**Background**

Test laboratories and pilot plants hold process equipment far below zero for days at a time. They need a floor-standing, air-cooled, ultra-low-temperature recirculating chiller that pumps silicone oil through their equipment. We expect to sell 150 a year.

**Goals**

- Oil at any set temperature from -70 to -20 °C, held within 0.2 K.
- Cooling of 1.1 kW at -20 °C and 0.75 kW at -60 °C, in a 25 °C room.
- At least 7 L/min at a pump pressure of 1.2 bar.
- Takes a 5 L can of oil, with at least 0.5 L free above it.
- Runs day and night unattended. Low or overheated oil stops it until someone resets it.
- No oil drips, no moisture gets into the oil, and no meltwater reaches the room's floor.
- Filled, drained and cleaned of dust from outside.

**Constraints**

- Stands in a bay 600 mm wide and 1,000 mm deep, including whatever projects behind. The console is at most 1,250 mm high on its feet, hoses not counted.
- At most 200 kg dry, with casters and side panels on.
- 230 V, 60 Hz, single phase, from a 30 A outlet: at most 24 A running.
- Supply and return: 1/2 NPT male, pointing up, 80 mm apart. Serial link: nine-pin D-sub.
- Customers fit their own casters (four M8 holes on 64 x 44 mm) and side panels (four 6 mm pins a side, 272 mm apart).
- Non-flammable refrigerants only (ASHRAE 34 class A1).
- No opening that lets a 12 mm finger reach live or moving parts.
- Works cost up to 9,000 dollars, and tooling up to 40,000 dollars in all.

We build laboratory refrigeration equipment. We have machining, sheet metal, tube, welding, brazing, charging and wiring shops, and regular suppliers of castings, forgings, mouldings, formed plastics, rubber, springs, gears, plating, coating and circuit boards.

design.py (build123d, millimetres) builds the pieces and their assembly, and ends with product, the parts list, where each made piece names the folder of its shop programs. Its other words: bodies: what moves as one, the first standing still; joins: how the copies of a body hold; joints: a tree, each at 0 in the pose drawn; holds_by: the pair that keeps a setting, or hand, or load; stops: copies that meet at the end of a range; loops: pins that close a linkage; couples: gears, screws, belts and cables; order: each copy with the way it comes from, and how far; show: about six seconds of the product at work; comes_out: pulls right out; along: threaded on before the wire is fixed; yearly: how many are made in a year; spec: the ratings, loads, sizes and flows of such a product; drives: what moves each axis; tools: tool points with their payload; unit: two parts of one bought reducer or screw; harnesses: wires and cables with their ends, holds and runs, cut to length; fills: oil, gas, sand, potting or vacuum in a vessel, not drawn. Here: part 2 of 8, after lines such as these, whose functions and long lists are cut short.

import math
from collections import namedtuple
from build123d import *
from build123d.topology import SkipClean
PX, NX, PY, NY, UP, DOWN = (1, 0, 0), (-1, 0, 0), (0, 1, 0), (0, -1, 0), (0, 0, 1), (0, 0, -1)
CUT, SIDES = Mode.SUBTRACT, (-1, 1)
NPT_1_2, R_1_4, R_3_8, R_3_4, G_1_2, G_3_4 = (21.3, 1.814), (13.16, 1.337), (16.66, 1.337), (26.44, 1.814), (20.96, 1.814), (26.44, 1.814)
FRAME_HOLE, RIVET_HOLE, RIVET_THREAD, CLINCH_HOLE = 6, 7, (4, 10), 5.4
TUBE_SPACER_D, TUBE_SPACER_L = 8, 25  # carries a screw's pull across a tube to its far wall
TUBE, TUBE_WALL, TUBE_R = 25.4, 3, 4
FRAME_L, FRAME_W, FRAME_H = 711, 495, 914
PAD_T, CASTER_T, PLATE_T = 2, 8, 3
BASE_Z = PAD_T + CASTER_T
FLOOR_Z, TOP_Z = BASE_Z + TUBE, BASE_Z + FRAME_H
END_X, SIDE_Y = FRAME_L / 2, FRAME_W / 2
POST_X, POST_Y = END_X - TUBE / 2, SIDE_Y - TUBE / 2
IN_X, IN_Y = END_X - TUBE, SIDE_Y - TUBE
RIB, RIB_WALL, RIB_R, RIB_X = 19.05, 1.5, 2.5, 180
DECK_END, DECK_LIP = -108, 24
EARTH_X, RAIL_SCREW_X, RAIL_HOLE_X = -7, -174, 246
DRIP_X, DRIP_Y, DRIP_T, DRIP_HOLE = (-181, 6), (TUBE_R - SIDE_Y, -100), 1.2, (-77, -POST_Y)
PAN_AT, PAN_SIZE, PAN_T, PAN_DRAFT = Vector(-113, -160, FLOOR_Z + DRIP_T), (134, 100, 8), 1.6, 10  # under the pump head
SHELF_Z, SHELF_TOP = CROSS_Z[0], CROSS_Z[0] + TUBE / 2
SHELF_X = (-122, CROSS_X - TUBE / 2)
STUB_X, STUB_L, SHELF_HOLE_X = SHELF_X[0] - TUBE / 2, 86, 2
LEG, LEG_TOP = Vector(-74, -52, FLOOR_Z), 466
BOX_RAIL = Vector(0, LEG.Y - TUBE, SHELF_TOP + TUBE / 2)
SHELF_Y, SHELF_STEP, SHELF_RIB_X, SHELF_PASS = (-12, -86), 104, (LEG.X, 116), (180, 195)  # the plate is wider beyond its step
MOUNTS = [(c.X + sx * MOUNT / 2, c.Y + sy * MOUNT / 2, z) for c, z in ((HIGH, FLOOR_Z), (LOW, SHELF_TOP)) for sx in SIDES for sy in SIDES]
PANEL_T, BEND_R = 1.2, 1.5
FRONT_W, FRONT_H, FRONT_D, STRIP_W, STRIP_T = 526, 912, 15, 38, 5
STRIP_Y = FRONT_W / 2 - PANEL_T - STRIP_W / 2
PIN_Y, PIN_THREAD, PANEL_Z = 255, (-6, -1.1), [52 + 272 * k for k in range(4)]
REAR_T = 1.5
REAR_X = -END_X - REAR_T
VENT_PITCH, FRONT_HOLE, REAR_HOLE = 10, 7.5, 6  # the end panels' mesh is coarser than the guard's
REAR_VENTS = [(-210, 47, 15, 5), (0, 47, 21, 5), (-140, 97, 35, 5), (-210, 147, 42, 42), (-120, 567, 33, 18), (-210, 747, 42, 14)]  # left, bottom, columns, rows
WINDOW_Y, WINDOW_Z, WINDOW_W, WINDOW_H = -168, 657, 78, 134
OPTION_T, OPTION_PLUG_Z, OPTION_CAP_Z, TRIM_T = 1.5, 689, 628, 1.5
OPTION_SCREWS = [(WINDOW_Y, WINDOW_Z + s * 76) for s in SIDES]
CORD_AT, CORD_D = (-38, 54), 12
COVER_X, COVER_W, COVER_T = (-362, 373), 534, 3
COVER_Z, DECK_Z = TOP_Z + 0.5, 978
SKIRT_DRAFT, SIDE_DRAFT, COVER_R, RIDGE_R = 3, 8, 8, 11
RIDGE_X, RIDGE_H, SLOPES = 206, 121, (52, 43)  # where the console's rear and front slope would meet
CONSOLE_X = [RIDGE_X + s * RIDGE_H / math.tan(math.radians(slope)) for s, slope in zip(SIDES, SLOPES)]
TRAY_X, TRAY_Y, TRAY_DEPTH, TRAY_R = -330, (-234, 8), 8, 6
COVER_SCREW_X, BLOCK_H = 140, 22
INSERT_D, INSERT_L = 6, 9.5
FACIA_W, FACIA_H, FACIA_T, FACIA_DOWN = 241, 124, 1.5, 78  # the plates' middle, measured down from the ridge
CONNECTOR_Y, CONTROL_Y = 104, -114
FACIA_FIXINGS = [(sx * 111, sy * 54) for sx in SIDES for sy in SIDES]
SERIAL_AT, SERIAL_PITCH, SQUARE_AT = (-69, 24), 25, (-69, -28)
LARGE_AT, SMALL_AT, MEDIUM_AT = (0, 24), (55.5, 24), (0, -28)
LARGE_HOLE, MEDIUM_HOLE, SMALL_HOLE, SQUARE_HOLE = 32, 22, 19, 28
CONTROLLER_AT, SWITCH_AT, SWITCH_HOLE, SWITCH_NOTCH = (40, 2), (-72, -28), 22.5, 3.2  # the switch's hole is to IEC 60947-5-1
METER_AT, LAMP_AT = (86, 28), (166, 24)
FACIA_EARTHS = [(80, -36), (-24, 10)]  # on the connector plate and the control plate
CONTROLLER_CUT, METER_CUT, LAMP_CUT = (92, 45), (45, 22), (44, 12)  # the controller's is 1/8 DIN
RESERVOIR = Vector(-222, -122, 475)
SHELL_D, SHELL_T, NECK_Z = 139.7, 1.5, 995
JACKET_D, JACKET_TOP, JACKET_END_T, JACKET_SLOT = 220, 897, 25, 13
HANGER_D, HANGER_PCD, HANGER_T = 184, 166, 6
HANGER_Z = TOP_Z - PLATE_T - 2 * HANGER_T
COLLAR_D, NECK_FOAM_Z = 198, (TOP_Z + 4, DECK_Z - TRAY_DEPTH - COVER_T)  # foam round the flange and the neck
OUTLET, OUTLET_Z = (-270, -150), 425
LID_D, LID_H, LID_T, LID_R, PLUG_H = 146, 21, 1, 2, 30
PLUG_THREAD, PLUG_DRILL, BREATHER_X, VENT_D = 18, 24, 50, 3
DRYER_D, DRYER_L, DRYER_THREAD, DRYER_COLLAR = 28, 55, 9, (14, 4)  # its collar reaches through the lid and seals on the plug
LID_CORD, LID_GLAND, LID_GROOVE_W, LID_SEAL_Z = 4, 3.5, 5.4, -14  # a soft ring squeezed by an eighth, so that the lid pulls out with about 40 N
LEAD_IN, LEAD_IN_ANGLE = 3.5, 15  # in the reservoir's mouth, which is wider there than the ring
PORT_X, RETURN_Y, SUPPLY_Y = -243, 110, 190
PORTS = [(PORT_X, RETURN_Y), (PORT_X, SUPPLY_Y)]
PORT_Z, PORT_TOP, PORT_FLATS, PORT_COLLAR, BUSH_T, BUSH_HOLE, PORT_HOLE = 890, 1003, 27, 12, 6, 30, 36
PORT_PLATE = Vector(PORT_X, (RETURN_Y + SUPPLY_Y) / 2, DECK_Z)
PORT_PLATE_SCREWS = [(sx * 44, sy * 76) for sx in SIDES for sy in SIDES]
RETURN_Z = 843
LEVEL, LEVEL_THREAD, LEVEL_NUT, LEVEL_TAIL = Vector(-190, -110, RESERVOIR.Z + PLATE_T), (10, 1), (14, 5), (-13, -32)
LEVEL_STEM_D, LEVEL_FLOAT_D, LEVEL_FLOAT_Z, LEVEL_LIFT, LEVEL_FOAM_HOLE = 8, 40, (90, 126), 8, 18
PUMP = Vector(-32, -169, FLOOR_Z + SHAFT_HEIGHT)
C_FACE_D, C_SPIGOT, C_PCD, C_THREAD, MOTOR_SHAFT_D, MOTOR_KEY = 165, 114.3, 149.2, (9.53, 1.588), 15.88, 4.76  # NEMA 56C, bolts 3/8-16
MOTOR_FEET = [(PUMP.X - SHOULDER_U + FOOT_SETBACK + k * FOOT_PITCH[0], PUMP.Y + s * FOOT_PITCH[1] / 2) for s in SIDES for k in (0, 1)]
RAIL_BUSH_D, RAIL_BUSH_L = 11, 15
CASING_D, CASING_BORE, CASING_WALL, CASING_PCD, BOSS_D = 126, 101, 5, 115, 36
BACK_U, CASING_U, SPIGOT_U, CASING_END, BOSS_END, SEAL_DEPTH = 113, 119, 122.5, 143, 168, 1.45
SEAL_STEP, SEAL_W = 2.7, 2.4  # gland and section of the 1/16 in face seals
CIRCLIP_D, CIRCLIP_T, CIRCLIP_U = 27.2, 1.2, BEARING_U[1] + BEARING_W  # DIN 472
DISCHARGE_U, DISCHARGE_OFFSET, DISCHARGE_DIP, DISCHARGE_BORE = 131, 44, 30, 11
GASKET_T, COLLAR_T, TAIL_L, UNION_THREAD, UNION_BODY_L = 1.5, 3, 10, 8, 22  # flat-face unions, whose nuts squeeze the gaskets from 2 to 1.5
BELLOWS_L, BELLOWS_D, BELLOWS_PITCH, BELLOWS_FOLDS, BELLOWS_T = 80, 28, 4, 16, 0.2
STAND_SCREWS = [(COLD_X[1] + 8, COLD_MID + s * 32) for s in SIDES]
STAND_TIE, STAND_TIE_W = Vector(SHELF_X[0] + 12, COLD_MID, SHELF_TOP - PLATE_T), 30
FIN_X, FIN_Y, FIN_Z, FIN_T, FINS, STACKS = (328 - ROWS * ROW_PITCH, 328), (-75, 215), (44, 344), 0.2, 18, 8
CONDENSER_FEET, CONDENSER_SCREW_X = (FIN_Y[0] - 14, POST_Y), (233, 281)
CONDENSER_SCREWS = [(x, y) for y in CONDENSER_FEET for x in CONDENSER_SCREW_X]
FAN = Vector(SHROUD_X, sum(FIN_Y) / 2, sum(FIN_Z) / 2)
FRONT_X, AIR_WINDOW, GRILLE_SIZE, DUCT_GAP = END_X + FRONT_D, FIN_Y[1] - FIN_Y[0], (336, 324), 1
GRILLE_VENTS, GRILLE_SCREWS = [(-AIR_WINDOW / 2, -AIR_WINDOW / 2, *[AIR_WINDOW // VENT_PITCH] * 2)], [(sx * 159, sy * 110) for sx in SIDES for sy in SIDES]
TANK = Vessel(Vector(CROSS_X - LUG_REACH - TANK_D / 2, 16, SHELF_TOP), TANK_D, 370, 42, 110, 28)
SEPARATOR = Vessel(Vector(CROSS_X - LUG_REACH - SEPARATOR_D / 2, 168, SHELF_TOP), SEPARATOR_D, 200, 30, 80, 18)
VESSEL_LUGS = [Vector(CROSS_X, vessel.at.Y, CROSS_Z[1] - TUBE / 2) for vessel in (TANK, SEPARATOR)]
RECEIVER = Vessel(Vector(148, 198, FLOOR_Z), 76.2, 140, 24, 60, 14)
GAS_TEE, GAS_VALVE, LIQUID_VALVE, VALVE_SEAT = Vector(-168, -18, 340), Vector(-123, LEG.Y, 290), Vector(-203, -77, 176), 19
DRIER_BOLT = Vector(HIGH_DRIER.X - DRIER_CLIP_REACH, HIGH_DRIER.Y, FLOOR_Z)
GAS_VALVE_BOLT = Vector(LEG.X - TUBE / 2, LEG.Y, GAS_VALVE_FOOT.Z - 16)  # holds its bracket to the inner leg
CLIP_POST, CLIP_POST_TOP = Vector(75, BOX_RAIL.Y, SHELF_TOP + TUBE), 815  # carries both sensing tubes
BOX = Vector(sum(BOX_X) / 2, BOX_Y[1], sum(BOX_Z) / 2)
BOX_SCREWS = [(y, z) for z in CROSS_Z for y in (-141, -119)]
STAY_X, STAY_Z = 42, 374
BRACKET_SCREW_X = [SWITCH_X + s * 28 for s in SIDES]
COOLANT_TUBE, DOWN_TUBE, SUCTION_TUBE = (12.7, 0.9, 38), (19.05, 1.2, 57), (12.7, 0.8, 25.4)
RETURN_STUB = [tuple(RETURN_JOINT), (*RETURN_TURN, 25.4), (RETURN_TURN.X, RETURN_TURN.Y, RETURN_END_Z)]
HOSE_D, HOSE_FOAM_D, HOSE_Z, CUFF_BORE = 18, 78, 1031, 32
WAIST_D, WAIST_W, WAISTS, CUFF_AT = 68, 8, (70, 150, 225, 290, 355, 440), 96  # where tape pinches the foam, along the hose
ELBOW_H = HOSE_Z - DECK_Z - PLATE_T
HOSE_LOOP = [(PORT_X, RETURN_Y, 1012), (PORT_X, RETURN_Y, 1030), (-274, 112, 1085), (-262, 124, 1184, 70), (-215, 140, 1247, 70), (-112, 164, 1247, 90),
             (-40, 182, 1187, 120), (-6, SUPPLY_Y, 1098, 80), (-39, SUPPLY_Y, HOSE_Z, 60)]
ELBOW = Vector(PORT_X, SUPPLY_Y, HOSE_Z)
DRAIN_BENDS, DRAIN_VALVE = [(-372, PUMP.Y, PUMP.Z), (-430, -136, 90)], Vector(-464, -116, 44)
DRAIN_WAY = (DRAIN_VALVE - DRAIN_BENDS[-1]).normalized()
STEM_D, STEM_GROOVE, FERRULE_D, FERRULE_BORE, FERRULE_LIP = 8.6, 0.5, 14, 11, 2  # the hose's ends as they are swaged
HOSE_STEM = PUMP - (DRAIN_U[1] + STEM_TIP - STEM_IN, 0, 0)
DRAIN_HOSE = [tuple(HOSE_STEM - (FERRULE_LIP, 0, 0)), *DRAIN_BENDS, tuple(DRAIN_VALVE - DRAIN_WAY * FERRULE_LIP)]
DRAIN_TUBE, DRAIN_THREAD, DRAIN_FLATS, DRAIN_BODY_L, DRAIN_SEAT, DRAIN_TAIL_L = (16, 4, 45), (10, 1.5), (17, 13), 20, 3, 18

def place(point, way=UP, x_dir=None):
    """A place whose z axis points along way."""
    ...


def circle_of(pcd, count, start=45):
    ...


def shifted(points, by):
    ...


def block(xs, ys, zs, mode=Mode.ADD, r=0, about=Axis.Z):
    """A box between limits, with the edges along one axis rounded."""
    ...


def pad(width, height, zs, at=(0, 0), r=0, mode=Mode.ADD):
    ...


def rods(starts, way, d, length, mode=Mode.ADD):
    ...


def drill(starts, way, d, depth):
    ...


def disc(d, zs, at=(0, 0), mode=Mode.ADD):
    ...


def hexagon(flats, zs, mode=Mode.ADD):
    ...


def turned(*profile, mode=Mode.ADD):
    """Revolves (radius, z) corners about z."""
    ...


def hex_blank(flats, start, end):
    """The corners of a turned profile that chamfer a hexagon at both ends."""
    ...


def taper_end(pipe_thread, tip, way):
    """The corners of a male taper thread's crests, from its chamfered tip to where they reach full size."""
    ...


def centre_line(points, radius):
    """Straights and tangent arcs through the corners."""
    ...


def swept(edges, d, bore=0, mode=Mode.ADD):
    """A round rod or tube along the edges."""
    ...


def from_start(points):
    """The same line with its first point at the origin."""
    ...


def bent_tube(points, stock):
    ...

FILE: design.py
def sleeve(points, stock, outside, bare):
    """Foam over a bent tube, leaving it bare for the given lengths at its ends."""
    line = from_start(points)
    for end, inner, length in ((0, 1, bare[0]), (-1, -2, bare[1])):
        tip = Vector(*line[end][:3])
        line[end] = tuple(tip + (Vector(*line[inner][:3]) - tip).normalized() * length)
    with BuildPart() as foam:
        swept(centre_line(line, stock[2]), outside, stock[0] + 0.1)
    return foam.part


def ring(outside, bore, length):
    with BuildPart() as part:
        disc(outside, (0, length))
        disc(bore, (0, length), mode=CUT)
    return part.part


def folded(points, thickness, way, width, radius=BEND_R):
    """Sheet whose middle plane follows the corners, reaching width along way."""
    line = centre_line(points, radius + thickness / 2)
    start, across, along = line[0] @ 0, Vector(way).cross(line[0] % 0) * (thickness / 2), Vector(way) * width
    sweep(Face(Wire.make_polygon([start - across, start + across, start + across + along, start - across + along])), Wire(line))


def pan(width, height, depth, lip=0):
    """A sheet on z = 0 with four flanges folded up and relieved corners; the upper and lower ones turn in by lip."""
    t, flat = PANEL_T, PANEL_T + BEND_R + 1
    x, y = width / 2 - t / 2, height / 2 - t / 2
    folded([(-x, flat - height / 2, depth), (-x, flat - height / 2, t / 2), (x, flat - height / 2, t / 2), (x, flat - height / 2, depth)], t, PY, height - 2 * flat)
    side = [(height / 2 - lip, depth - t / 2), (y, depth - t / 2), (y, t / 2)] if lip else [(y, depth), (y, t / 2)]
    folded([(flat - width / 2, v, z) for v, z in [*[(-v, z) for v, z in side], *side[::-1]]], t, PX, width - 2 * flat)


def perforated(sheet, fields, pitch, hole, thickness, plane=Plane.XY):
    """Punches fields of square holes (left, bottom, columns, rows), one row at a time."""
    windows, strips = [], []
    for left, bottom, columns, rows in fields:
        windows.append(plane * Solid.make_box(columns * pitch, rows * pitch, thickness, Plane((left, bottom, 0))))
        holes = [Wire.make_rect(hole, hole, Plane(((k + 0.5 - columns / 2) * pitch, 0, 0))) for k in range(columns)]
        row = Solid.extrude(Face(Wire.make_rect(columns * pitch, pitch), holes), (0, 0, thickness))
        strips += [plane * Pos(left + columns * pitch / 2, bottom + (k + 0.5) * pitch) * row for k in range(rows)]
    frame = sheet.cut(*windows)
    with SkipClean():
        return frame.fuse(*strips, glue=True)


def square_tube(axis, start, end, size=TUBE, wall=TUBE_WALL, r=TUBE_R):
    for inset, mode in ((0, Mode.ADD), (wall, CUT)):
        limits = [(start, end) if along else (inset - size / 2, size / 2 - inset) for along in axis.direction]
        block(*limits, mode, r - inset, axis)


def spacer_holes(starts, way):
    """Across a frame tube: the near wall passes the spacer, the far one only its screw."""
    drill(starts, way, TUBE_SPACER_D + 1, TUBE_WALL)
    drill(starts, way, FRAME_HOLE, TUBE)


def on_slope(side, y, down):
    """A place on the console's rear (-1) or front (1) slope: x to the viewer's right, y up the slope, z out of it."""
    slope = math.radians(SLOPES[side > 0])
    s, c = math.sin(slope), math.cos(slope)
    return place((RIDGE_X + side * down * c, y, DECK_Z + RIDGE_H - down * s), (side * s, 0, c), (0, side, 0))


ON_CONNECTORS, ON_CONTROLS = on_slope(-1, CONNECTOR_Y, FACIA_DOWN), on_slope(1, CONTROL_Y, FACIA_DOWN)
ON_PUMP, ON_FAN = place(PUMP, NX, PY), place(FAN, NX, PY)
ON_CASING, CASING_SCREWS = ON_PUMP * Rot(0, 0, DISCHARGE_DIP), circle_of(CASING_PCD, 8, 0)
ON_REAR, ON_GRILLE = place((REAR_X, 0, 0), PX, PY), place((FRONT_X, FAN.Y, FAN.Z), PX, PY)
ON_STEM, ON_DRAIN = place(HOSE_STEM, PX), place(DRAIN_VALVE, DRAIN_WAY)
HANGER_SCREWS = shifted(circle_of(HANGER_PCD, 4), tuple(RESERVOIR))
VALVE_FOOT = (LIQUID_VALVE.X - 49, LIQUID_VALVE.Y - 4)


# ---------------------------------------------------------------- standard parts

def pan_screw(d, length):
    """ISO 7045, with a cross recess."""
    head, high = {3: (5.6, 2.4), 4: (8, 3.1), 5: (9.5, 3.7)}[d]
    with BuildPart() as screw:
        turned((0, -length), (0.38 * d, -length), (d / 2, 0.12 * d - length), (d / 2, 0), (head / 2, 0), (head / 2, 0.45 * high), (0.43 * head, 0.8 * high), (0.3 * head, high), (0, high))
        pad(0.55 * head, 0.2 * d, (0.4 * high, high), mode=CUT)
        pad(0.2 * d, 0.55 * head, (0.4 * high, high), mode=CUT)
    return screw.part


def hex_bolt(d, length):
    """ISO 4017 and ASME B18.2.1."""
    flats, high = {5: (8, 3.5), 8: (13, 5.3), C_THREAD[0]: (14.3, 6)}[d]
    with BuildPart() as bolt:
        hexagon(flats, (0, high))
        turned((0, 0), (flats, 0), (flats / 2, high), (0, high), mode=Mode.INTERSECT)
        disc(d, (-length, 0))
    return bolt.part


def cap_screw(length):
    """ISO 4762 M4."""
    with BuildPart() as screw:
        turned((0, -length), (2, -length), (2, 0), (3.5, 0), (3.5, 4), (0, 4))
        hexagon(3, (1.8, 4), CUT)
    return screw.part


def set_screw(d, length):
    """ISO 4026."""
    with BuildPart() as screw:
        turned((0, -length), (0.35 * d, -length), (d / 2, 0.15 * d - length), (d / 2, 0), (0, 0))
        hexagon(d / 2, (-d / 2, 0), CUT)
    return screw.part


def nut(d, flats, high):
    with BuildPart() as part:
        hexagon(flats, (0, high))
        disc(d, (0, high), mode=CUT)
    return part.part


def lock_nut(d, flats, high, total):
    """With a nylon insert in its collar."""
    with BuildPart() as part:
        add(nut(d, flats, high))
        turned((d / 2, high), (0.47 * flats, high), (0.4 * flats, total), (d / 2, total))
    return part.part


def clinch_nut():
    """Self-clinching, M4."""
    with BuildPart() as part:
        turned((2, -0.9), (CLINCH_HOLE / 2, -0.9), (CLINCH_HOLE / 2, 0), (3.95, 0), (3.95, 2), (2, 2))
    return part.part


def heat_set_insert():
    with BuildPart() as part:
        disc(INSERT_D, (-INSERT_L, 0))
        disc(5, (-INSERT_L, 0), mode=CUT)
    return part.part


def stud(d, length):
    with BuildPart() as part:
        disc(d, (0, length))
    return part.part


def o_ring(bore, cord):
    with BuildPart() as part:
        Torus((bore + cord) / 2, cord / 2)
    return part.part


def face_seal(bore):
    """A PTFE jacket, open toward the oil, as it sits in its step; the spring that spreads its lips is not drawn"""
    outer = bore / 2 + SEAL_STEP
    inner, lip = outer - SEAL_W, 0.35
    with BuildPart() as seal:
        turned((inner, 0), (outer, 0), (outer, SEAL_DEPTH), (inner, SEAL_DEPTH), (inner, SEAL_DEPTH - lip), (outer - 0.8, SEAL_DEPTH - lip), (outer - 0.8, lip), (inner, lip))
    return seal.part


def key_slot(size, floor, zs, mode=Mode.ADD):
    """A round-ended parallel key, or its seat, on the -y side of a shaft along z."""
    block((-size / 2, size / 2), (-floor - size, -floor), zs, mode, size / 2 - 0.01, Axis.Y)


def parallel_key(size, floor, zs):
    with BuildPart() as key:
        key_slot(size, floor, zs)
    return key.part


def circlip():
    """DIN 472, as it sits in its groove."""
    with BuildPart() as clip:
        disc(CIRCLIP_D, (0, CIRCLIP_T))
        disc(CIRCLIP_D - 4.6, (0, CIRCLIP_T), (0.5, 0), CUT)
        lugs = [(10.6, s * 3.8) for s in SIDES]
        block((0, CIRCLIP_D), (-3.8, 3.8), (0, CIRCLIP_T), CUT)
        rods(lugs, UP, 3.4, CIRCLIP_T)
        drill(lugs, UP, 1.6, CIRCLIP_T)
    return clip.part


def union_tail(pipe_thread, stock, length):
    """The weld end that a union's nut pulls on; its face lies on z = 0."""
    r, bore, collar = stock[0] / 2, round(stock[0] - 2 * stock[1], 2) / 2, round(pipe_thread[0] - 2.5, 1) / 2
    with BuildPart() as tail:
        turned((bore, 0), (collar - 0.3, 0), (collar, 0.3), (collar, COLLAR_T), (r, COLLAR_T), (r, length), (bore, length))
    return tail.part


def union_nut(pipe_thread, stock, flats):
    with BuildPart() as part:
        mouth = -GASKET_T - UNION_THREAD
        hexagon(flats, (mouth, 2 * COLLAR_T))
        disc(pipe_thread[0], (mouth, COLLAR_T), mode=CUT)
        disc(stock[0] + 0.8, (COLLAR_T, 2 * COLLAR_T), mode=CUT)
    return part.part


def make_union_body():
    """G 3/4 male with a flat face, and a weld end."""
    r, bore, end = G_3_4[0] / 2, DOWN_TUBE[0] / 2 - DOWN_TUBE[1], DOWN_TUBE[0] / 2
    with BuildPart() as body:
        turned((0, 0), (r - 1, 0), (r, 1), (r, 11), (end, 11), (end, UNION_BODY_L), (0, UNION_BODY_L))
        hexagon(27, (11, 17))
        disc(2 * bore, (0, UNION_BODY_L), mode=CUT)
    return body.part


def make_bellows():
    """Takes up the suction leg's cold shrinkage and the frame's tolerances, and is pressed down to let the union's gasket in"""
    r, bore, crest, t = DOWN_TUBE[0] / 2, DOWN_TUBE[0] / 2 - DOWN_TUBE[1], BELLOWS_D / 2, BELLOWS_T
    first = (BELLOWS_L - (BELLOWS_FOLDS - 0.5) * BELLOWS_PITCH) / 2
    folds = [(first + BELLOWS_PITCH * k, first + BELLOWS_PITCH * (k + 0.5)) for k in range(BELLOWS_FOLDS)]
    outside, inside = ([corner for a, b in folds for corner in ((r - wall, a + wall), (crest - wall, a + wall), (crest - wall, b - wall), (r - wall, b - wall))] for wall in (0, t))
    with BuildPart() as bellows:
        turned((bore, 0), (r, 0), *outside, (r, BELLOWS_L), (bore, BELLOWS_L), (bore, inside[-1][1]), *inside[-2:0:-1], (bore, inside[0][1]))
    return bellows.part


def cable_tie(d, tail):
    with BuildPart() as tie:
        disc(d + 2.4, (-2.4, 2.4))
        block((d / 2, d / 2 + 6), (-3, 3), (-3.5, 3.5))
        block((d / 2, d / 2 + 6 + tail), (-0.6, 0.6), (-2.4, 2.4))
        disc(d, (-4, 4), mode=CUT)
    return tie.part


def lead_bush(d, length):
    """Moulded on a motor's leads where they leave its case."""
    with BuildPart() as bush:
        turned((0, 0), (d / 2, 0), (d / 2, length - 2), (d / 2 - 1, length), (0, length))
    return bush.part


def grommet(bore, hole, sheet):
    with BuildPart() as part:
        turned((bore / 2, -2), (hole / 2 + 1.5, -2), (hole / 2 + 1.5, 0), (hole / 2, 0), (hole / 2, sheet), (hole / 2 + 1.5, sheet), (hole / 2, sheet + 2), (bore / 2, sheet + 2))
    return part.part


# ---------------------------------------------------------------- frame

def make_front_post():
    with BuildPart() as post:
        square_tube(Axis.Z, 0, FRAME_H)
        spacer_holes([(-TUBE / 2, 0, z - BASE_Z) for z in PANEL_Z], PX)
    return post.part


def make_rear_post():
    with BuildPart() as post:
        square_tube(Axis.Z, 0, FRAME_H)
        drill([(-TUBE / 2, 0, z - BASE_Z) for z in PANEL_Z], PX, RIVET_HOLE, TUBE_WALL)
    return post.part


def side_rail():
    with BuildPart() as rail:
        square_tube(Axis.X, -IN_X, IN_X)
    return rail.part


def make_bottom_rail():
    with BuildPart() as rail:
        add(side_rail())
        drill([(x, 0, TUBE / 2) for x in CONDENSER_SCREW_X], DOWN, RIVET_HOLE, TUBE_WALL)
    return rail.part


def make_pump_rail():
    with BuildPart() as rail:
        add(side_rail())
        drill([(x, y + POST_Y, TUBE / 2) for x, y in MOTOR_FEET[:2]], DOWN, RAIL_BUSH_D, TUBE_WALL)  # welded bushes M8
        drill([(x, 0, TUBE / 2) for x in (EARTH_X, RAIL_SCREW_X)], DOWN, RIVET_HOLE, TUBE_WALL)
        drill([(RAIL_HOLE_X, 0, TUBE / 2)], DOWN, 5, TUBE_WALL)
    return rail.part


def make_top_rail():
    with BuildPart() as rail:
        add(side_rail())
        spacer_holes([(s * COVER_SCREW_X, 0, -TUBE / 2) for s in SIDES], UP)
    return rail.part


def make_switch_rail():
    with BuildPart() as rail:
        add(make_top_rail())
        drill([(x, 0, -TUBE / 2) for x in BRACKET_SCREW_X], UP, RIVET_HOLE, TUBE_WALL)
    return rail.part


def make_end_rail():
    with BuildPart() as rail:
        square_tube(Axis.Y, -IN_Y, IN_Y)
    return rail.part


def make_cross_tube():
    with BuildPart() as tube:
        square_tube(Axis.Y, -SIDE_Y, SIDE_Y)
        drill([(-TUBE / 2, y, 0) for y, _ in BOX_SCREWS[:2]], PX, RIVET_HOLE, TUBE_WALL)
        drill([(0, lug.Y, -TUBE / 2) for lug in VESSEL_LUGS], UP, RIVET_HOLE, TUBE_WALL)
    return tube.part


def make_shelf_rail():
    with BuildPart() as rail:
        square_tube(Axis.X, *SHELF_X)
        drill([(SHELF_HOLE_X, 0, TUBE / 2)], DOWN, 7, TUBE_WALL)
    return rail.part


def make_box_rail():
    with BuildPart() as rail:
        square_tube(Axis.X, LEG.X - TUBE / 2, IN_X)
    return rail.part


def make_shelf_rib():
    with BuildPart() as rib:
        square_tube(Axis.Y, LEG.Y + TUBE / 2, IN_Y, RIB, RIB_WALL, RIB_R)
    return rib.part


def make_shelf_end():
    with BuildPart() as tube:
        square_tube(Axis.Y, TUBE / 2 - STUB_L, TUBE / 2)
    return tube.part


def make_outer_leg():
    with BuildPart() as leg:
        square_tube(Axis.Z, 0, SHELF_TOP - TUBE - FLOOR_Z)
    return leg.part


def make_inner_leg():
    with BuildPart() as leg:
        square_tube(Axis.Z, 0, LEG_TOP - FLOOR_Z)
        drill([GAS_VALVE_BOLT - LEG], PX, RIVET_HOLE, TUBE_WALL)
    return leg.part


def make_clip_post():
    with BuildPart() as post:
        square_tube(Axis.Z, 0, CLIP_POST_TOP - CLIP_POST.Z, RIB, RIB_WALL, RIB_R)
    return post.part


def make_floor_rib():
    with BuildPart() as rib:
        square_tube(Axis.Y, -IN_Y, IN_Y, RIB, RIB_WALL, RIB_R)
    return rib.part


def make_floor():
    with BuildPart() as floor:
        pad(2 * IN_X, 2 * IN_Y, (-PLATE_T, 0))
        drill([tuple(at)[:2] for at in (*MOUNTS[:4], *MOTOR_FEET[2:], RECEIVER.at)], DOWN, 9, PLATE_T)
        drill([*CONDENSER_SCREWS[:2], *STAND_SCREWS, VALVE_FOOT, (DRIER_BOLT.X, DRIER_BOLT.Y)], DOWN, RIVET_HOLE, PLATE_T)
    return floor.part


def make_drip_plate():
    """Keeps the pump head's melt water off the floor's paint."""
    with BuildPart() as plate:
        block(DRIP_X, DRIP_Y, (0, DRIP_T), r=3)
        drill([(x, -POST_Y) for x in (EARTH_X, RAIL_SCREW_X)], UP, FRAME_HOLE, DRIP_T)
        drill([DRIP_HOLE], UP, 4.5, DRIP_T)
    return plate.part


def pan_form(inset):
    """The drip pan's outside, or with the wall as inset the tool that it is formed over; it lies bottom up, its rim on z = 0."""
    length, width, depth = PAN_SIZE
    with BuildPart() as form:
        with BuildSketch():
            RectangleRounded(length - 2 * inset, width - 2 * inset, 12 - inset)
        extrude(amount=depth - inset, taper=PAN_DRAFT)
        fillet(form.edges().group_by(Axis.Z)[-1], 4 - inset)
    return form.part


def make_drip_pan():
    """Holds what thaws off the pump head until the condenser's warm air has dried it"""
    with BuildPart() as part:
        add(pan_form(0))
        add(pan_form(PAN_T), mode=CUT)
    return part.part


def make_deck():
    """Carries the reservoir and both ports under the cover"""
    with BuildPart() as deck:
        x = DECK_END - PLATE_T / 2
        folded([(-IN_X, -IN_Y, -PLATE_T / 2), (x, -IN_Y, -PLATE_T / 2), (x, -IN_Y, -DECK_LIP)], PLATE_T, PY, 2 * IN_Y, PLATE_T)
        drill([(RESERVOIR.X, RESERVOIR.Y)], DOWN, SHELL_D + 10, PLATE_T)
        drill(HANGER_SCREWS, DOWN, 5.5, PLATE_T)
        drill(PORTS, DOWN, BUSH_HOLE, PLATE_T)
    return deck.part


def make_shelf_plate():
    """Lies flush between the shelf rail and the cross tube."""
    with BuildPart() as plate:
        block(SHELF_X, (SHELF_Y[0], IN_Y), (-PLATE_T, 0))
        block((SHELF_STEP, SHELF_X[1]), SHELF_Y[::-1], (-PLATE_T, 0))
        drill([tuple(at)[:2] for at in (*MOUNTS[4:], SEPARATOR.at, TANK.at)], DOWN, 9, PLATE_T)
        drill([SHELF_PASS], DOWN, 24, PLATE_T)
        drill([(STAND_TIE.X, STAND_TIE.Y)], DOWN, RIVET_HOLE, PLATE_T)
    return plate.part


def make_box_stay():
    """Holds the electrical box's back to the box rail, on whose top its origin lies."""
    with BuildPart() as stay:
        t, screw = PLATE_T, STAY_Z - SHELF_TOP - TUBE
        folded([(-10, BOX_RAIL.Y + 8 - BOX.Y, t / 2), (-10, t / 2, t / 2), (-10, t / 2, screw - 12)], t, PX, 24, t)
        drill([(2, 0, screw)], PY, RIVET_HOLE, t)
    return stay.part


def make_caster_plate():
    with BuildPart() as plate:
        pad(90, 70, (0, CASTER_T), r=5)
        drill([(sx * 32, sy * 22) for sx in SIDES for sy in SIDES], UP, 8, CASTER_T)  # M8, for a caster's top plate
    return plate.part


def make_foot_pad():
    with BuildPart() as foot:
        pad(84, 64, (0, PAD_T), r=5)
    return foot.part


# ---------------------------------------------------------------- end panels

def make_front_panel():
    """Its window lies before the condenser"""
    window = (-FAN.Y, FAN.Z - BASE_Z - FRONT_H / 2)
    with BuildPart() as panel:
        pan(FRONT_W, FRONT_H, FRONT_D)
        pad(AIR_WINDOW, AIR_WINDOW, (0, PANEL_T), window, 3, CUT)
        drill(shifted(GRILLE_SCREWS, window), UP, CLINCH_HOLE, PANEL_T)
    return panel.part


def make_duct_half():
    """Two of them lead from the window to the fins, so that the fan draws only the room's air"""
    inner, middle = AIR_WINDOW / 2, (AIR_WINDOW + PANEL_T) / 2
    with BuildPart() as half:
        folded([(-inner, middle, 0), (middle, middle, 0), (middle, -inner - PANEL_T, 0)], PANEL_T, UP, FRONT_X - PANEL_T - FIN_X[1] - DUCT_GAP)
    return half.part


def grille_sheet():
    with BuildPart() as grille:
        pad(*GRILLE_SIZE, (0, PANEL_T))
        drill(GRILLE_SCREWS, UP, 4.5, PANEL_T)
    return grille.part


def make_grille():
    """Comes off from outside for cleaning the fins"""
    return perforated(grille_sheet(), GRILLE_VENTS, VENT_PITCH, FRONT_HOLE, PANEL_T)


def make_panel_strip():
    """Welded into the front panel in place of a return flange"""
    with BuildPart() as strip:
        pad(STRIP_W, PANEL_Z[-1] - PANEL_Z[0] + 72, (0, STRIP_T))
        heights = [z - sum(PANEL_Z) / 4 for z in PANEL_Z]
        drill([(POST_Y - STRIP_Y, h) for h in heights], UP, 5, STRIP_T)  # M5
        drill([(PIN_Y - STRIP_Y, h) for h in heights], UP, 4, STRIP_T)  # M4
    return strip.part


def make_panel_pin():
    """Locates a side panel; it is screwed in with thread locker."""
    with BuildPart() as pin:
        tip, relief = PIN_THREAD
        turned((0, tip), (1.5, tip), (2, tip + 0.5), (2, relief), (1.5, relief), (1.5, 0), (4, 0), (4, 2), (3, 2), (3, 11.5), (1.5, 13), (0, 13))
    return pin.part


def rear_sheet():
    """x runs across the machine and y is the height above the floor."""
    with BuildPart() as panel:
        block((-SIDE_Y, SIDE_Y), (BASE_Z, BASE_Z + FRONT_H), (0, REAR_T))
        drill([(s * POST_Y, z) for s in SIDES for z in PANEL_Z], UP, FRAME_HOLE, REAR_T)
        pad(WINDOW_W, WINDOW_H, (0, REAR_T), (WINDOW_Y, WINDOW_Z), 12, CUT)
        drill(OPTION_SCREWS, UP, CLINCH_HOLE, REAR_T)
        drill([(PUMP.Y, PUMP.Z)], UP, 22, REAR_T)
        drill([CORD_AT], UP, 25.5, REAR_T)
    return panel.part


def make_rear_panel():
    return perforated(rear_sheet(), REAR_VENTS, VENT_PITCH, REAR_HOLE, REAR_T)


def make_window_trim():
    with BuildPart() as trim:
        pad(WINDOW_W + 8, WINDOW_H + 8, (-TRIM_T, REAR_T + TRIM_T), r=16)
        pad(WINDOW_W + 10, WINDOW_H + 10, (0, REAR_T), mode=CUT)
        pad(WINDOW_W, WINDOW_H, (0, REAR_T), r=12)
        pad(WINDOW_W - 3, WINDOW_H - 3, (-TRIM_T, REAR_T + TRIM_T), r=10.5, mode=CUT)
    return trim.part


def make_option_plate():
    with BuildPart() as plate:
        pad(WINDOW_W + 14, WINDOW_H + 34, (0, OPTION_T), r=6)
        drill(shifted(OPTION_SCREWS, (-WINDOW_Y, -WINDOW_Z)), UP, 4.5, OPTION_T)
        drill([(0, OPTION_PLUG_Z - WINDOW_Z)], UP, MEDIUM_HOLE, OPTION_T)
        drill([(0, OPTION_CAP_Z - WINDOW_Z)], UP, LARGE_HOLE, OPTION_T)
    return plate.part


def blanking_plug(hole, flange, crown):
    """Snaps into sheet 1.5 thick; the gate leaves a pip in its middle."""
    with BuildPart() as plug:
        r = hole / 2 - 0.05
        turned((0, 3.7), (0.6, 3.7), (0.8, 3.5), (crown / 2 - 0.5, 3.5), (crown / 2, 2.8), (flange / 2, 0.8), (flange / 2, 0),
               (r, 0), (r, -1.5), (r + 0.45, -1.6), (r - 0.5, -8), (r - 1.4, -8), (r - 1.4, 1), (0, 1))
    return plug.part


def make_option_cap():
    with BuildPart() as cap:
        r = LARGE_HOLE / 2 - 0.05
        turned((0, 3), (17, 3), (19, 1), (19, 0), (r, 0), (r, -1.5), (r + 0.45, -1.6), (r - 1, -7), (11, -9), (11, -26), (8, -30), (0, -30))
    return cap.part


def make_cord_gland():
    with BuildPart() as gland:
        hexagon(30, (0, 5))
        turned((0, -10), (12.5, -10), (12.5, 8), (15, 8), (15, 22), (11, 28), (0, 28))
        disc(CORD_D, (-10, 28), mode=CUT)
    return gland.part


# ---------------------------------------------------------------- top cover and console

def cover_form(inset):
    """The cover's outside, or with the wall as inset the tool that it is formed over; z = 0 on the deck."""
    (slope, fall), skirt = map(math.radians, SLOPES), DECK_Z - COVER_Z
    lean, step = skirt * math.tan(math.radians(SKIRT_DRAFT)), inset * math.tan(slope / 2)
    ridge = Vector(RIDGE_X, 0, RIDGE_H) + Vector(DOWN).rotate(Axis.Y, (SLOPES[1] - SLOPES[0]) / 2) * (inset / math.cos((slope + fall) / 2))
    rear, front, half = COVER_X[0] + inset, COVER_X[1] - inset, COVER_W / 2 - inset
    edge_r, foot_r = COVER_R + 2 - inset, 5 + inset
    profile = centre_line([(rear, 0, -skirt), (rear + lean, 0, -inset, edge_r), (CONSOLE_X[0] + step, 0, -inset, foot_r), (*ridge, RIDGE_R - inset),
                           (CONSOLE_X[1] - inset * math.tan(fall / 2), 0, -inset, foot_r), (front - lean, 0, -inset, edge_r), (front, 0, -skirt)], 0)
    with BuildPart() as form:
        extrude(Face(Wire([*profile, Edge.make_line((front, 0, -skirt), (rear, 0, -skirt))])), COVER_W, both=True)
        for s in SIDES:
            split(bisect_by=Plane((0, s * half, -skirt), z_dir=(0, s, math.tan(math.radians(SIDE_DRAFT)))), keep=Keep.BOTTOM)
        gables = [face for face in form.faces() if abs(face.normal_at().Y) > 0.9]
        fillet([edge for face in gables for edge in face.edges() if edge.center().Z > 1 - skirt], COVER_R - inset)
        # The spill tray, whose front wall continues the console's rear slope
        end = CONSOLE_X[0] - TRAY_DEPTH / math.tan(slope) - 1
        with BuildSketch(Plane.XY.offset(-TRAY_DEPTH - inset)):
            with Locations(((TRAY_X + end) / 2, sum(TRAY_Y) / 2)):
                RectangleRounded(end - TRAY_X + 2 * step, TRAY_Y[1] - TRAY_Y[0] + 2 * step, 8 + step)
        extrude(amount=TRAY_DEPTH + 2, taper=SLOPES[0] - 90, mode=CUT)
        fillet(form.edges().filter_by_position(Axis.Z, -TRAY_DEPTH - inset - 0.01, -TRAY_DEPTH - inset + 0.01), TRAY_R + inset)
        rim = form.edges().filter_by_position(Axis.Z, -inset - 0.01, 0.01 - inset).filter_by_position(Axis.X, TRAY_X - 2 * TRAY_DEPTH, TRAY_X)
        fillet(rim, TRAY_R + COVER_T - inset)
    return form.part


def console_windows():
    """The slopes' openings, seen from above; their walls stand upright"""
    behind_plate = (FACIA_W - 36, FACIA_H - 22)
    windows = [(ON_CONNECTORS, behind_plate, 5), (ON_CONTROLS, behind_plate, 5), (on_slope(1, *METER_AT), METER_CUT, 1.6), (on_slope(1, *LAMP_AT), LAMP_CUT, 1.6)]
    with BuildSketch() as plan:
        for facia, (width, height), r in windows:
            middle, out = (facia * Pos(0, 0, -COVER_T / 2)).position, Plane(facia).z_dir
            with Locations((middle.X, middle.Y)):
                RectangleRounded(height * out.Z + COVER_T * abs(out.X), width, r)
    return plan.sketch


def make_top_cover():
    down = Pos(0, 0, -DECK_Z)
    with BuildPart() as cover:
        add(cover_form(0))
        add(cover_form(COVER_T), mode=CUT)
        drill([(RESERVOIR.X, RESERVOIR.Y)], DOWN, SHELL_D + 4, TRAY_DEPTH + COVER_T)
        drill(PORTS, DOWN, PORT_HOLE, COVER_T)
        drill(shifted(PORT_PLATE_SCREWS, tuple(PORT_PLATE)), DOWN, 4.5, COVER_T)
        for facia in (ON_CONNECTORS, ON_CONTROLS):
            with Locations(down * facia):
                drill([(x, y, 1) for x, y in FACIA_FIXINGS], DOWN, 4.5, COVER_T + 2)
        extrude(console_windows(), CONSOLE_X[1] - CONSOLE_X[0], UP, mode=CUT)
    return cover.part

def make_cover_block():
    """Cemented inside the skirt; its insert takes a bolt from under the top rail, which a spanner frees above the electrical box"""
    lean = math.tan(math.radians(SIDE_DRAFT))
    skirt = COVER_W / 2 - COVER_T - POST_Y + (COVER_Z - TOP_Z) * lean
    with BuildPart() as part:
        with BuildSketch(Plane.YZ):
            Polygon((-10, 0), (skirt, 0), (skirt - BLOCK_H * lean, BLOCK_H), (-10, BLOCK_H), align=None)
        extrude(amount=25, both=True)
        drill([(0, 0)], UP, INSERT_D, BLOCK_H)
    return part.part


def make_connector_plate():
    with BuildPart() as plate:
        pad(FACIA_W, FACIA_H, (0, FACIA_T), r=8)
        drill([*FACIA_FIXINGS, FACIA_EARTHS[0]], UP, 4, FACIA_T)  # flush studs
        pad(19.6, 11.4, (0, FACIA_T), SERIAL_AT, 1, CUT)  # nine-pin D-sub
        drill(shifted(circle_of(SERIAL_PITCH, 2, 0), SERIAL_AT), UP, 3.1, FACIA_T)
        pad(SQUARE_HOLE, SQUARE_HOLE, (0, FACIA_T), SQUARE_AT, mode=CUT)
        for at, hole, screws, d in ((LARGE_AT, LARGE_HOLE, circle_of(42, 4), 3.5), (MEDIUM_AT, MEDIUM_HOLE, circle_of(31.5, 4), 2.5), (SMALL_AT, SMALL_HOLE, circle_of(25, 2, 0), 2.5)):
            drill([at], UP, hole, FACIA_T)
            drill(shifted(screws, at), UP, d, FACIA_T)
    return plate.part


def make_control_plate():
    with BuildPart() as plate:
        pad(FACIA_W, FACIA_H, (0, FACIA_T), r=8)
        pad(*CONTROLLER_CUT, (0, FACIA_T), CONTROLLER_AT, mode=CUT)
        drill([SWITCH_AT], UP, SWITCH_HOLE, FACIA_T)
        pad(SWITCH_NOTCH, SWITCH_NOTCH, (0, FACIA_T), (SWITCH_AT[0], SWITCH_AT[1] + SWITCH_HOLE / 2), mode=CUT)
        drill([*FACIA_FIXINGS, FACIA_EARTHS[1]], UP, 4, FACIA_T)  # flush studs
    return plate.part


def panel_body(cut, depth, sheet):
    """The part of an instrument behind its cut-out, with a catch at each side."""
    pad(cut[0] - 0.2, cut[1] - 0.2, (-depth, 0), r=2)
    pad(cut[0] + 0.8, cut[1] / 3, (-sheet - 2, -sheet))


def make_square_plug():
    with BuildPart() as plug:
        pad(32, 32, (0, 3), r=1.5)
        chamfer(plug.edges().group_by(Axis.Z)[-1], 1.2)
        pad(27, 27, (2.5, 3), mode=CUT)
        panel_body((SQUARE_HOLE, SQUARE_HOLE), 9, FACIA_T)
        pad(25, 25, (-9, 0), mode=CUT)
    return plug.part


def make_serial_socket():
    """Nine-pin D-sub, female; its flange lies behind the plate."""
    with BuildPart() as socket:
        pad(30.8, 12.5, (-3, 0), r=1)
        pad(19, 10.5, (-9, -3), r=2)
        with BuildSketch() as shell:
            Polygon((-8.6, 3.95), (-7.2, -3.95), (7.2, -3.95), (8.6, 3.95), align=None)
            fillet(shell.vertices(), 2.4)
        extrude(amount=6.2)
        with BuildSketch(Plane.XY.offset(6.2)):  # the seam between shell and insulator
            for inset, mode in ((0.4, Mode.ADD), (0.7, CUT)):
                add(Face(shell.wire().offset_2d(-inset)), mode=mode)
        extrude(amount=-0.5, mode=CUT)
        drill([(2.77 * (k - (n - 1) / 2), y, 6.2) for n, y in ((5, 1.42), (4, -1.42)) for k in range(n)], DOWN, 1.3, 5)
        drill(circle_of(SERIAL_PITCH, 2, 0), DOWN, 3, 3)
    return socket.part


def make_jack_screw():
    with BuildPart() as screw:
        hexagon(4.75, (0, 4.8))
        disc(5.8, (0, 0.6))  # its lock washer
        disc(3, (-5, 0))
        disc(2.5, (1, 4.8), mode=CUT)
    return screw.part


def make_controller():
    with BuildPart() as controller:
        pad(100, 52, (0, 5), r=3)
        pad(60, 34, (4.5, 5), (-14, 0), 1, CUT)  # display
        for x, y in shifted(circle_of(22, 4), (33, 0)):
            pad(11, 11, (5, 6), (x, y), 2)  # keys
        panel_body(CONTROLLER_CUT, 90, FACIA_T)
    return controller.part


def make_hour_meter():
    with BuildPart() as meter:
        pad(48, 28, (0, 3), r=2)
        pad(42, 20, (3, 6), r=2)
        pad(30, 8, (5.5, 6), mode=CUT)
        panel_body(METER_CUT, 26, COVER_T)
    return meter.part


def make_alarm_lamp():
    with BuildPart() as lamp:
        pad(48, 20, (0, 3), r=1)
        panel_body(LAMP_CUT, 22, COVER_T)
    return lamp.part


def make_mains_switch():
    with BuildPart() as switch:
        pad(48, 48, (0, 4), r=4)
        turned((0, 0), (11, 0), (11, -10), (10, -10), (10, -52), (0, -52))  # M22 for its nut
        pad(SWITCH_NOTCH - 0.4, SWITCH_NOTCH - 0.4, (0.2 - FACIA_T, 0), (0, SWITCH_HOLE / 2))
        disc(6.1, (-12, 4), mode=CUT)
    return switch.part


def make_mains_knob():
    with BuildPart() as knob:
        turned((0, -12), (3, -12), (3, 4), (17, 4), (16, 9), (0, 9))
        pad(9, 36, (6, 20), r=3)
    return knob.part


# ---------------------------------------------------------------- reservoir, ports and hoses

OUTLET_AT, LEVEL_AT = ((x - RESERVOIR.X, y - RESERVOIR.Y) for x, y in (OUTLET, (LEVEL.X, LEVEL.Y)))


def make_reservoir_shell():
    bore, top = SHELL_D / 2 - SHELL_T, NECK_Z - RESERVOIR.Z - PLATE_T
    with BuildPart() as shell:
        mouth = bore + LEAD_IN * math.tan(math.radians(LEAD_IN_ANGLE))
        turned((bore, 0), (SHELL_D / 2, 0), (SHELL_D / 2, top), (mouth, top), (bore, top - LEAD_IN))
        drill([(0, 0, RETURN_Z - RESERVOIR.Z - PLATE_T)], PX, 12.8, SHELL_D)
    return shell.part


def make_reservoir_bottom():
    with BuildPart() as bottom:
        disc(SHELL_D, (0, PLATE_T))
        drill([OUTLET_AT], UP, 19.2, PLATE_T)
        drill([LEVEL_AT], UP, LEVEL_THREAD[0] + 0.3, PLATE_T)
    return bottom.part


def make_outlet_stub():
    return union_tail(G_3_4, DOWN_TUBE, RESERVOIR.Z + PLATE_T - OUTLET_Z)


def make_return_stub():
    """Leads the oil back under the surface, so that it takes in no air and the loop stays full at a stop"""
    return bent_tube(RETURN_STUB, COOLANT_TUBE)


def make_level_switch():
    """The stem holds a reed contact and a thermostat in series; z = 0 on the reservoir's bottom"""
    r, stem, (thread_end, tail), (low, high) = LEVEL_THREAD[0] / 2, LEVEL_STEM_D / 2, LEVEL_TAIL, (LEVEL_FLOAT_Z[0], LEVEL_FLOAT_Z[1] + LEVEL_LIFT)
    with BuildPart() as switch:
        turned((0, tail), (3, tail), (3, thread_end), (r, thread_end), (r, GASKET_T), (stem, GASKET_T), (stem, low - 2), (7, low - 2), (7, low), (stem, low),
               (stem, high), (7, high), (7, high + 2), (0, high + 2))
        hexagon(17, (GASKET_T, GASKET_T + 6))
    return switch.part


def make_level_float():
    with BuildPart() as part:
        disc(LEVEL_FLOAT_D, LEVEL_FLOAT_Z)
        fillet(part.edges().filter_by(GeomType.CIRCLE), 10)
        disc(LEVEL_STEM_D + 0.6, LEVEL_FLOAT_Z, mode=CUT)
    return part.part


def hanger_ring(bore, hole):
    with BuildPart() as part:
        add(ring(HANGER_D, bore, HANGER_T))
        drill(circle_of(HANGER_PCD, 4), UP, hole, HANGER_T)
    return part.part


def make_reservoir_flange():
    return hanger_ring(SHELL_D + 0.2, 5)  # M5


def make_thermal_spacer():
    return hanger_ring(SHELL_D + 1, 5.5)


def make_reservoir_jacket():
    """The slot lets it pass the return stub."""
    with BuildPart() as jacket:
        half = JACKET_SLOT / 2
        add(ring(JACKET_D, SHELL_D - 3, JACKET_TOP - RESERVOIR.Z))
        block((0, JACKET_D), (-half, half), (RETURN_Z - half - RESERVOIR.Z, JACKET_TOP), CUT, 6, Axis.X)
    return jacket.part


def make_jacket_filler():
    with BuildPart() as filler:
        half = JACKET_SLOT / 2
        block((SHELL_D / 2, JACKET_D / 2), (-half, half), (half, JACKET_TOP - RETURN_Z))
    return filler.part


def make_flange_wrap():
    """Wound round shell, flange and spacer, from the jacket's top to the deck"""
    under, top = HANGER_Z - JACKET_TOP, TOP_Z - PLATE_T - JACKET_TOP
    with BuildPart() as wrap:
        turned((SHELL_D / 2, 0), (COLLAR_D / 2, 0), (COLLAR_D / 2, top), (HANGER_D / 2, top), (HANGER_D / 2, under), (SHELL_D / 2, under))
    return wrap.part


def make_jacket_end():
    with BuildPart() as end:
        disc(JACKET_D + 3, (0, JACKET_END_T))
        drill([OUTLET_AT], UP, 19.2, JACKET_END_T)
        drill([LEVEL_AT], UP, LEVEL_FOAM_HOLE, JACKET_END_T)
    return end.part


def make_neck_ring():
    return ring(155, SHELL_D - 3, 5)


def make_lid():
    with BuildPart() as lid:
        disc(LID_D, (LID_T - LID_H, LID_T))
        fillet(lid.edges().sort_by(Axis.Z)[-1], LID_T + LID_R)
        offset(amount=-LID_T, openings=lid.faces().sort_by(Axis.Z)[0])
        drill([(0, 0)], UP, 6.6, LID_T)
        drill([(BREATHER_X, 0)], UP, DRYER_COLLAR[0] + 1, LID_T)
    return lid.part


def make_lid_plug():
    """Insulates the neck and carries its seal. The knob's hole is blind; the breather's leads up to the drying cartridge"""
    with BuildPart() as plug:
        r, groove = SHELL_D / 2 - SHELL_T - 0.7, SHELL_D / 2 - SHELL_T - LID_GLAND
        lower, upper = (LID_SEAL_Z + s * LID_GROOVE_W / 2 for s in SIDES)
        turned((0, 0), (r, 0), (r, upper), (groove, upper), (groove, lower), (r, lower), (r, 3 - PLUG_H), (r - 1.5, -PLUG_H), (0, -PLUG_H))
        for mouth, way, d, core in (((0, 0, 0), DOWN, 6, 5), ((BREATHER_X, 0, -PLUG_H), UP, 8, 6.8)):
            drill([mouth], way, d, PLUG_THREAD)
            drill([mouth], way, core, PLUG_DRILL)
        drill([(BREATHER_X, 0, 0)], DOWN, 8, DRYER_THREAD + 1)
    return plug.part


def make_breather():
    """Lets air out as the lid goes in, and in as the cooling oil shrinks; else it is shut against moisture"""
    with BuildPart() as valve:
        hexagon(13, (0, 10))
        disc(8, (2 - PLUG_THREAD, 0))
        for mouth, way in ((10, DOWN), (2 - PLUG_THREAD, UP)):
            drill([(0, 0, mouth)], way, VENT_D, 4)
    return valve.part


def make_drying_cartridge():
    """Dries the air that the breather draws in through the holes underneath; its gel is drawn solid, and z = 0 on the lid plug"""
    (collar, high), r = DRYER_COLLAR, DRYER_D / 2
    with BuildPart() as cartridge:
        turned((0, -DRYER_THREAD), (4, -DRYER_THREAD), (4, 0), (collar / 2, 0), (collar / 2, high), (r, high), (r, DRYER_L - 2), (r - 2, DRYER_L), (0, DRYER_L))
        drill([(0, 0, -DRYER_THREAD)], UP, VENT_D, DRYER_THREAD + high)
        drill([(x, y, high) for x, y in circle_of(21, 6)], UP, 1.5, 4)
    return cartridge.part


def make_lid_knob():
    with BuildPart() as knob:
        turned((0, -16), (3, -16), (3, 0), (11, 0), (11, 12), (14, 19), (26, 23), (27.5, 27), (26, 30), (16, 32), (0, 32.5))
    return knob.part


def make_port():
    """Bulkhead port: 1/2 NPT male above, M20 x 1.5 through the deck, a 12.7 weld end below."""
    with BuildPart() as port:
        collar, top, r, end = TOP_Z + BUSH_T - PORT_Z, PORT_TOP - PORT_Z, NPT_1_2[0] / 2, COOLANT_TUBE[0] / 2
        turned((0, 0), (end, 0), (end, 10), (9, 10), (10, 11), (10, collar), *hex_blank(PORT_FLATS, collar, collar + PORT_COLLAR),
               (r, collar + PORT_COLLAR), *taper_end(NPT_1_2, top, -1)[::-1], (0, top))
        hexagon(PORT_FLATS, (0, top), Mode.INTERSECT)
        disc(DISCHARGE_BORE, (0, top), mode=CUT)
    return port.part


def make_port_yoke():
    """Keys the two ports' collars to each other, so that a spanner on a hose twists neither pipe"""
    with BuildPart() as yoke:
        with BuildSketch():
            SlotCenterToCenter(SUPPLY_Y - RETURN_Y, 2 * PORT_FLATS, rotation=90)
            with GridLocations(0, SUPPLY_Y - RETURN_Y, 1, 2):
                RegularPolygon(PORT_FLATS / 2 + 0.2, 6, major_radius=False, mode=CUT)
        extrude(amount=PORT_COLLAR)
    return yoke.part


def make_port_bush():
    with BuildPart() as bush:
        turned((10.1, -1.4), (BUSH_HOLE / 2 - 0.1, -1.4), (BUSH_HOLE / 2 - 0.1, 0), (22, 0), (22, BUSH_T), (10.1, BUSH_T))
    return bush.part


def make_port_sleeve():
    return ring(60, 21.3, DECK_Z - COVER_T - TOP_Z - BUSH_T - PORT_COLLAR)


def make_port_plate():
    with BuildPart() as plate:
        pad(108, 172, (0, PLATE_T), r=8)
        drill([(0, y - PORT_PLATE.Y) for _, y in PORTS], UP, 24, PLATE_T)
        drill(PORT_PLATE_SCREWS, UP, 4.5, PLATE_T)
    return plate.part


def make_loop_hose():
    """Corrugated hose with a straight and an elbow swivel, 1/2 NPT female; its origin is the return port's tip."""
    line = from_start([(PORT_X, RETURN_Y, PORT_TOP), *HOSE_LOOP[1:], (*ELBOW, 14), (PORT_X, SUPPLY_Y, PORT_TOP)])
    with BuildPart() as hose:
        swept(centre_line(line, 50), HOSE_D, 12.7)
        with Locations((0, 0), (0, SUPPLY_Y - RETURN_Y)):
            hexagon(27, (-14, 0))
            disc(26, (0, 5))
            disc(21.3, (-14, 0), mode=CUT)
            disc(12.7, (0, 5), mode=CUT)
    return hose.part


def hose_waists():
    line = Wire(centre_line(from_start([*HOSE_LOOP, tuple(ELBOW)]), 50))
    return [place(line @ (length / line.length), line % (length / line.length)) for length in WAISTS]


def make_hose_sleeve():
    r, half, outside = WAIST_D / 2, WAIST_W / 2, HOSE_FOAM_D / 2 + 3
    with BuildPart() as waist:
        turned((r, -half), (outside, -half - 9), (outside, half + 9), (r, half))
    with BuildPart() as foam:
        add(sleeve([*HOSE_LOOP, tuple(ELBOW)], (HOSE_D, 0, 50), HOSE_FOAM_D, (0, 37)))
        with Locations(*hose_waists()):
            add(waist.part, mode=CUT)
    return foam.part


def make_hose_cuff():
    """Wound over the sleeve where the loop lies on the deck; its origin is the elbow."""
    with BuildPart() as hose:
        swept(centre_line(from_start([tuple(ELBOW), HOSE_LOOP[-1], HOSE_LOOP[-2]]), 50), HOSE_FOAM_D)
    with BuildPart() as cuff:
        with BuildSketch():
            Polygon((CUFF_AT, 0), (CUFF_AT, 43), (CUFF_AT + 70, 60), (CUFF_AT + 120, 60), (CUFF_AT + 120, 0), align=None)
        revolve(axis=Axis.X)
        split(bisect_by=Plane((CUFF_AT + 96, 0, 0), z_dir=Vector(PX).rotate(Axis.Y, -18)), keep=Keep.BOTTOM)
        split(bisect_by=Plane.XY.offset(DECK_Z - HOSE_Z))
        add(hose.part, mode=CUT)
    return cuff.part


def make_port_cuff():
    return ring(84, CUFF_BORE, HOSE_LOOP[0][2] - DECK_Z - PLATE_T)


def elbow_room():
    with BuildPart() as room:
        disc(CUFF_BORE, (0, ELBOW_H + HOSE_D / 2 + 1))
        block((0, 40), (-HOSE_D / 2, HOSE_D / 2), (0, ELBOW_H))
        rods([(0, 0, ELBOW_H)], PX, HOSE_D, 40)
    return room.part


def make_elbow_cuff():
    with BuildPart() as cuff:
        turned((0, 0), (37, 0), (35, ELBOW_H + 42), (0, ELBOW_H + 42))
        fillet(cuff.edges().sort_by(Axis.Z)[-1], 10)
        add(elbow_room(), mode=CUT)
    return cuff.part


def make_drain_hose():
    """Its cover is stripped at both ends, where liner and braid lie squeezed between stem and ferrule"""
    with BuildPart() as hose:
        add(bent_tube(DRAIN_HOSE, DRAIN_TUBE))
        for end in (ON_STEM, ON_DRAIN):
            tail = Pos(-Vector(DRAIN_HOSE[0])) * end * Pos(0, 0, -DRAIN_TAIL_L)
            add([tail * ring(2 * FERRULE_D, FERRULE_BORE, DRAIN_TAIL_L), tail * stud(STEM_D, DRAIN_TAIL_L)], mode=CUT)
    return hose.part


def make_hose_ferrule():
    """Swaged on the hose's braid; its lip lies in the stem's groove and takes a pull"""
    r, bore, lip = FERRULE_D / 2, FERRULE_BORE / 2, STEM_D / 2 - STEM_GROOVE
    with BuildPart() as ferrule:
        turned((lip, 0), (r - 1, 0), (r, -1), (r, -DRAIN_TAIL_L), (bore, -DRAIN_TAIL_L), (bore, -FERRULE_LIP), (lip, -FERRULE_LIP))
    return ferrule.part
